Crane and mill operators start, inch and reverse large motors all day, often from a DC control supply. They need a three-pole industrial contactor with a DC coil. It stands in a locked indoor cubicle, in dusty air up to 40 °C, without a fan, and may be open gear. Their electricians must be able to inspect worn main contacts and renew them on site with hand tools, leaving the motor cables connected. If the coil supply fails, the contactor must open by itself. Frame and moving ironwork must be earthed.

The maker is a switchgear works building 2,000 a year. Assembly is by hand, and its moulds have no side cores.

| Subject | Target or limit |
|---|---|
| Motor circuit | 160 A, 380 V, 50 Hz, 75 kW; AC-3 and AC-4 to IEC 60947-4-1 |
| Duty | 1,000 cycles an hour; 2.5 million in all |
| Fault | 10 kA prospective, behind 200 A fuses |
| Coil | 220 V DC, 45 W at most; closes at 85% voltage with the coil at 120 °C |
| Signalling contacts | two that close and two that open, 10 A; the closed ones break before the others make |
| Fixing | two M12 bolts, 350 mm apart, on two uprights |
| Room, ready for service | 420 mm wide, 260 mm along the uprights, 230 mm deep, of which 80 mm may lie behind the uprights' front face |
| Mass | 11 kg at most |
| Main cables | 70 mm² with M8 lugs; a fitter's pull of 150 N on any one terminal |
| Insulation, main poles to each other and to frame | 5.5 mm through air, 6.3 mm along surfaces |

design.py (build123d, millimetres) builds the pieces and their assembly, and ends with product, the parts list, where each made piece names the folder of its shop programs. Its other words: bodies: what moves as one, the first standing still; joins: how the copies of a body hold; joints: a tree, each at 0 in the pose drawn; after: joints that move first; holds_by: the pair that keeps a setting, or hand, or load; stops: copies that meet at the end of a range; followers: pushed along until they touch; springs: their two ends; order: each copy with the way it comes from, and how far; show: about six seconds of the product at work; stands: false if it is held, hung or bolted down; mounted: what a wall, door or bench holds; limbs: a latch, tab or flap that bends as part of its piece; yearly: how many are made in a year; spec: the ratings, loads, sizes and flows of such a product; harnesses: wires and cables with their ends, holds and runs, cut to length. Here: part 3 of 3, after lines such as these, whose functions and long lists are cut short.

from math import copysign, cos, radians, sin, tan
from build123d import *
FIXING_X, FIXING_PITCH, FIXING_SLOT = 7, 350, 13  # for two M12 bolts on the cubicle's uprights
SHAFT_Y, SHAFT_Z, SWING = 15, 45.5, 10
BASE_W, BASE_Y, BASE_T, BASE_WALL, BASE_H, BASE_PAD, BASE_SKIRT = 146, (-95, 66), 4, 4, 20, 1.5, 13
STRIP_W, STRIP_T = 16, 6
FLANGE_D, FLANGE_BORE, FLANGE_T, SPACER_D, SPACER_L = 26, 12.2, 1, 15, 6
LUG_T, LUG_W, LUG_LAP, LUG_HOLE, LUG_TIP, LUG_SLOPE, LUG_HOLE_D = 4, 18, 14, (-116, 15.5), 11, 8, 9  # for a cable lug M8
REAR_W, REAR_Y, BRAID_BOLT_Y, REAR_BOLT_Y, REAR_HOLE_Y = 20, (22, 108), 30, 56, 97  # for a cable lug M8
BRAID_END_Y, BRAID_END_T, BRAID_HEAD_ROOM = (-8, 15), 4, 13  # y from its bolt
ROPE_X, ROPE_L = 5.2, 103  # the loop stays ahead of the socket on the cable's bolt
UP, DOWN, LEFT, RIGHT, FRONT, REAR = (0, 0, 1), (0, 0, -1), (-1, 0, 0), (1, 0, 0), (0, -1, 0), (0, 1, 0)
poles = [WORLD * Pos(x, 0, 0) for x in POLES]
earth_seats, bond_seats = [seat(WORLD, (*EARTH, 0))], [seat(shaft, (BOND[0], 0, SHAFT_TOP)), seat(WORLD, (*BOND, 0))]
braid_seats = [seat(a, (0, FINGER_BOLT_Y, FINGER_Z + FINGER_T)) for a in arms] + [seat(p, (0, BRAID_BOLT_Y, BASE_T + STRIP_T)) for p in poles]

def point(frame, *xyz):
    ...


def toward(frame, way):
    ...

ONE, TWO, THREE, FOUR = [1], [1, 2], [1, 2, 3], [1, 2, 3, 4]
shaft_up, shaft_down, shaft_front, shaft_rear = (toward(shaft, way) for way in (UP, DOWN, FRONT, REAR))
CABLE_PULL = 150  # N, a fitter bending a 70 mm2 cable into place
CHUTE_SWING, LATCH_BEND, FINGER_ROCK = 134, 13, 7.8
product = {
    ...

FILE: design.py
    ),
    "harnesses": [
        {"name": f"Braid {n} {hand}",
         "ends": {name: {"on": f"Braid end-{k}", "by": "weld", "mm2": 35, "at": point(braid_seats[k - 1], side * ROPE_X, BRAID_END_Y[1], BRAID_END_T + 1),
                         "out": toward(braid_seats[k - 1], REAR)} for name, k in (("finger", n), ("terminal", n + 3))},
         "runs": [["finger", ROPE_L, "terminal"]],
         "wires": [[f"T{n}", "finger.1", "terminal.1", "35 mm2 flex orange", 80]]} for n in THREE for side, hand in ((-1, "left"), (1, "right"))] + [
        {"name": "Shaft bond",  # earths shaft and armature, which run in plastic bearings
         "ends": {"shaft": {"on": "Bond screw-1", "by": "ring M5", "at": point(bond_seats[0], 0, 0, 0), "out": shaft_rear, "row": shaft_up},
                  "bar": {"on": "Bond screw-2", "by": "ring M5", "at": point(bond_seats[1], 0, 0, 0), "out": REAR, "row": UP}},
         "runs": [["shaft", 85, "bar"]],
         "wires": [["PE", "shaft.1", "bar.1", "6 mm2 flex green-yellow"]]}],
    "show": [
        {"move": {"close": SWING}, "seconds": 0.8}, {"move": {"close": 0}, "seconds": 0.8},
        {"move": {"latch 2": LATCH_BEND}, "seconds": 0.4}, {"move": {"swing 2": CHUTE_SWING}, "seconds": 1},
        {"move": {"close": SWING}, "seconds": 0.8}, {"move": {"close": 0}, "seconds": 0.8},
        {"move": {"swing 2": 0}, "seconds": 1}, {"move": {"latch 2": 0}, "seconds": 0.4},
    ],
    "stands": False,
    "mounted": ["Bar-1"],
    # Open gear for a locked cubicle, behind fuses of 200 A in the poles and 2 A in the coil circuit; the auxiliary contacts carry 10 A
    "spec": {"volts": 380, "amps": 160, "hz": 50, "ka": 10, "watts_lost": 80, "cooling": "AN", "ip": 0, "grams": 9400,
             "loads": [*({"on": "Front lug-2", "newtons": CABLE_PULL, "way": way, "at": point(poles[1], -STRIP_W / 2 - FLANGE_T, *LUG_HOLE)} for way in (DOWN, LEFT)),
                       {"on": "Rear terminal-2", "newtons": CABLE_PULL, "way": DOWN, "at": point(poles[1], 0, REAR_HOLE_Y, BASE_T + STRIP_T)}],
             "mates": [[f"{name}-{n}", "lug M8"] for name in ("Front lug", "Rear terminal") for n in THREE] + [["Bar-1", f"holes {FIXING_PITCH}"]]},
}
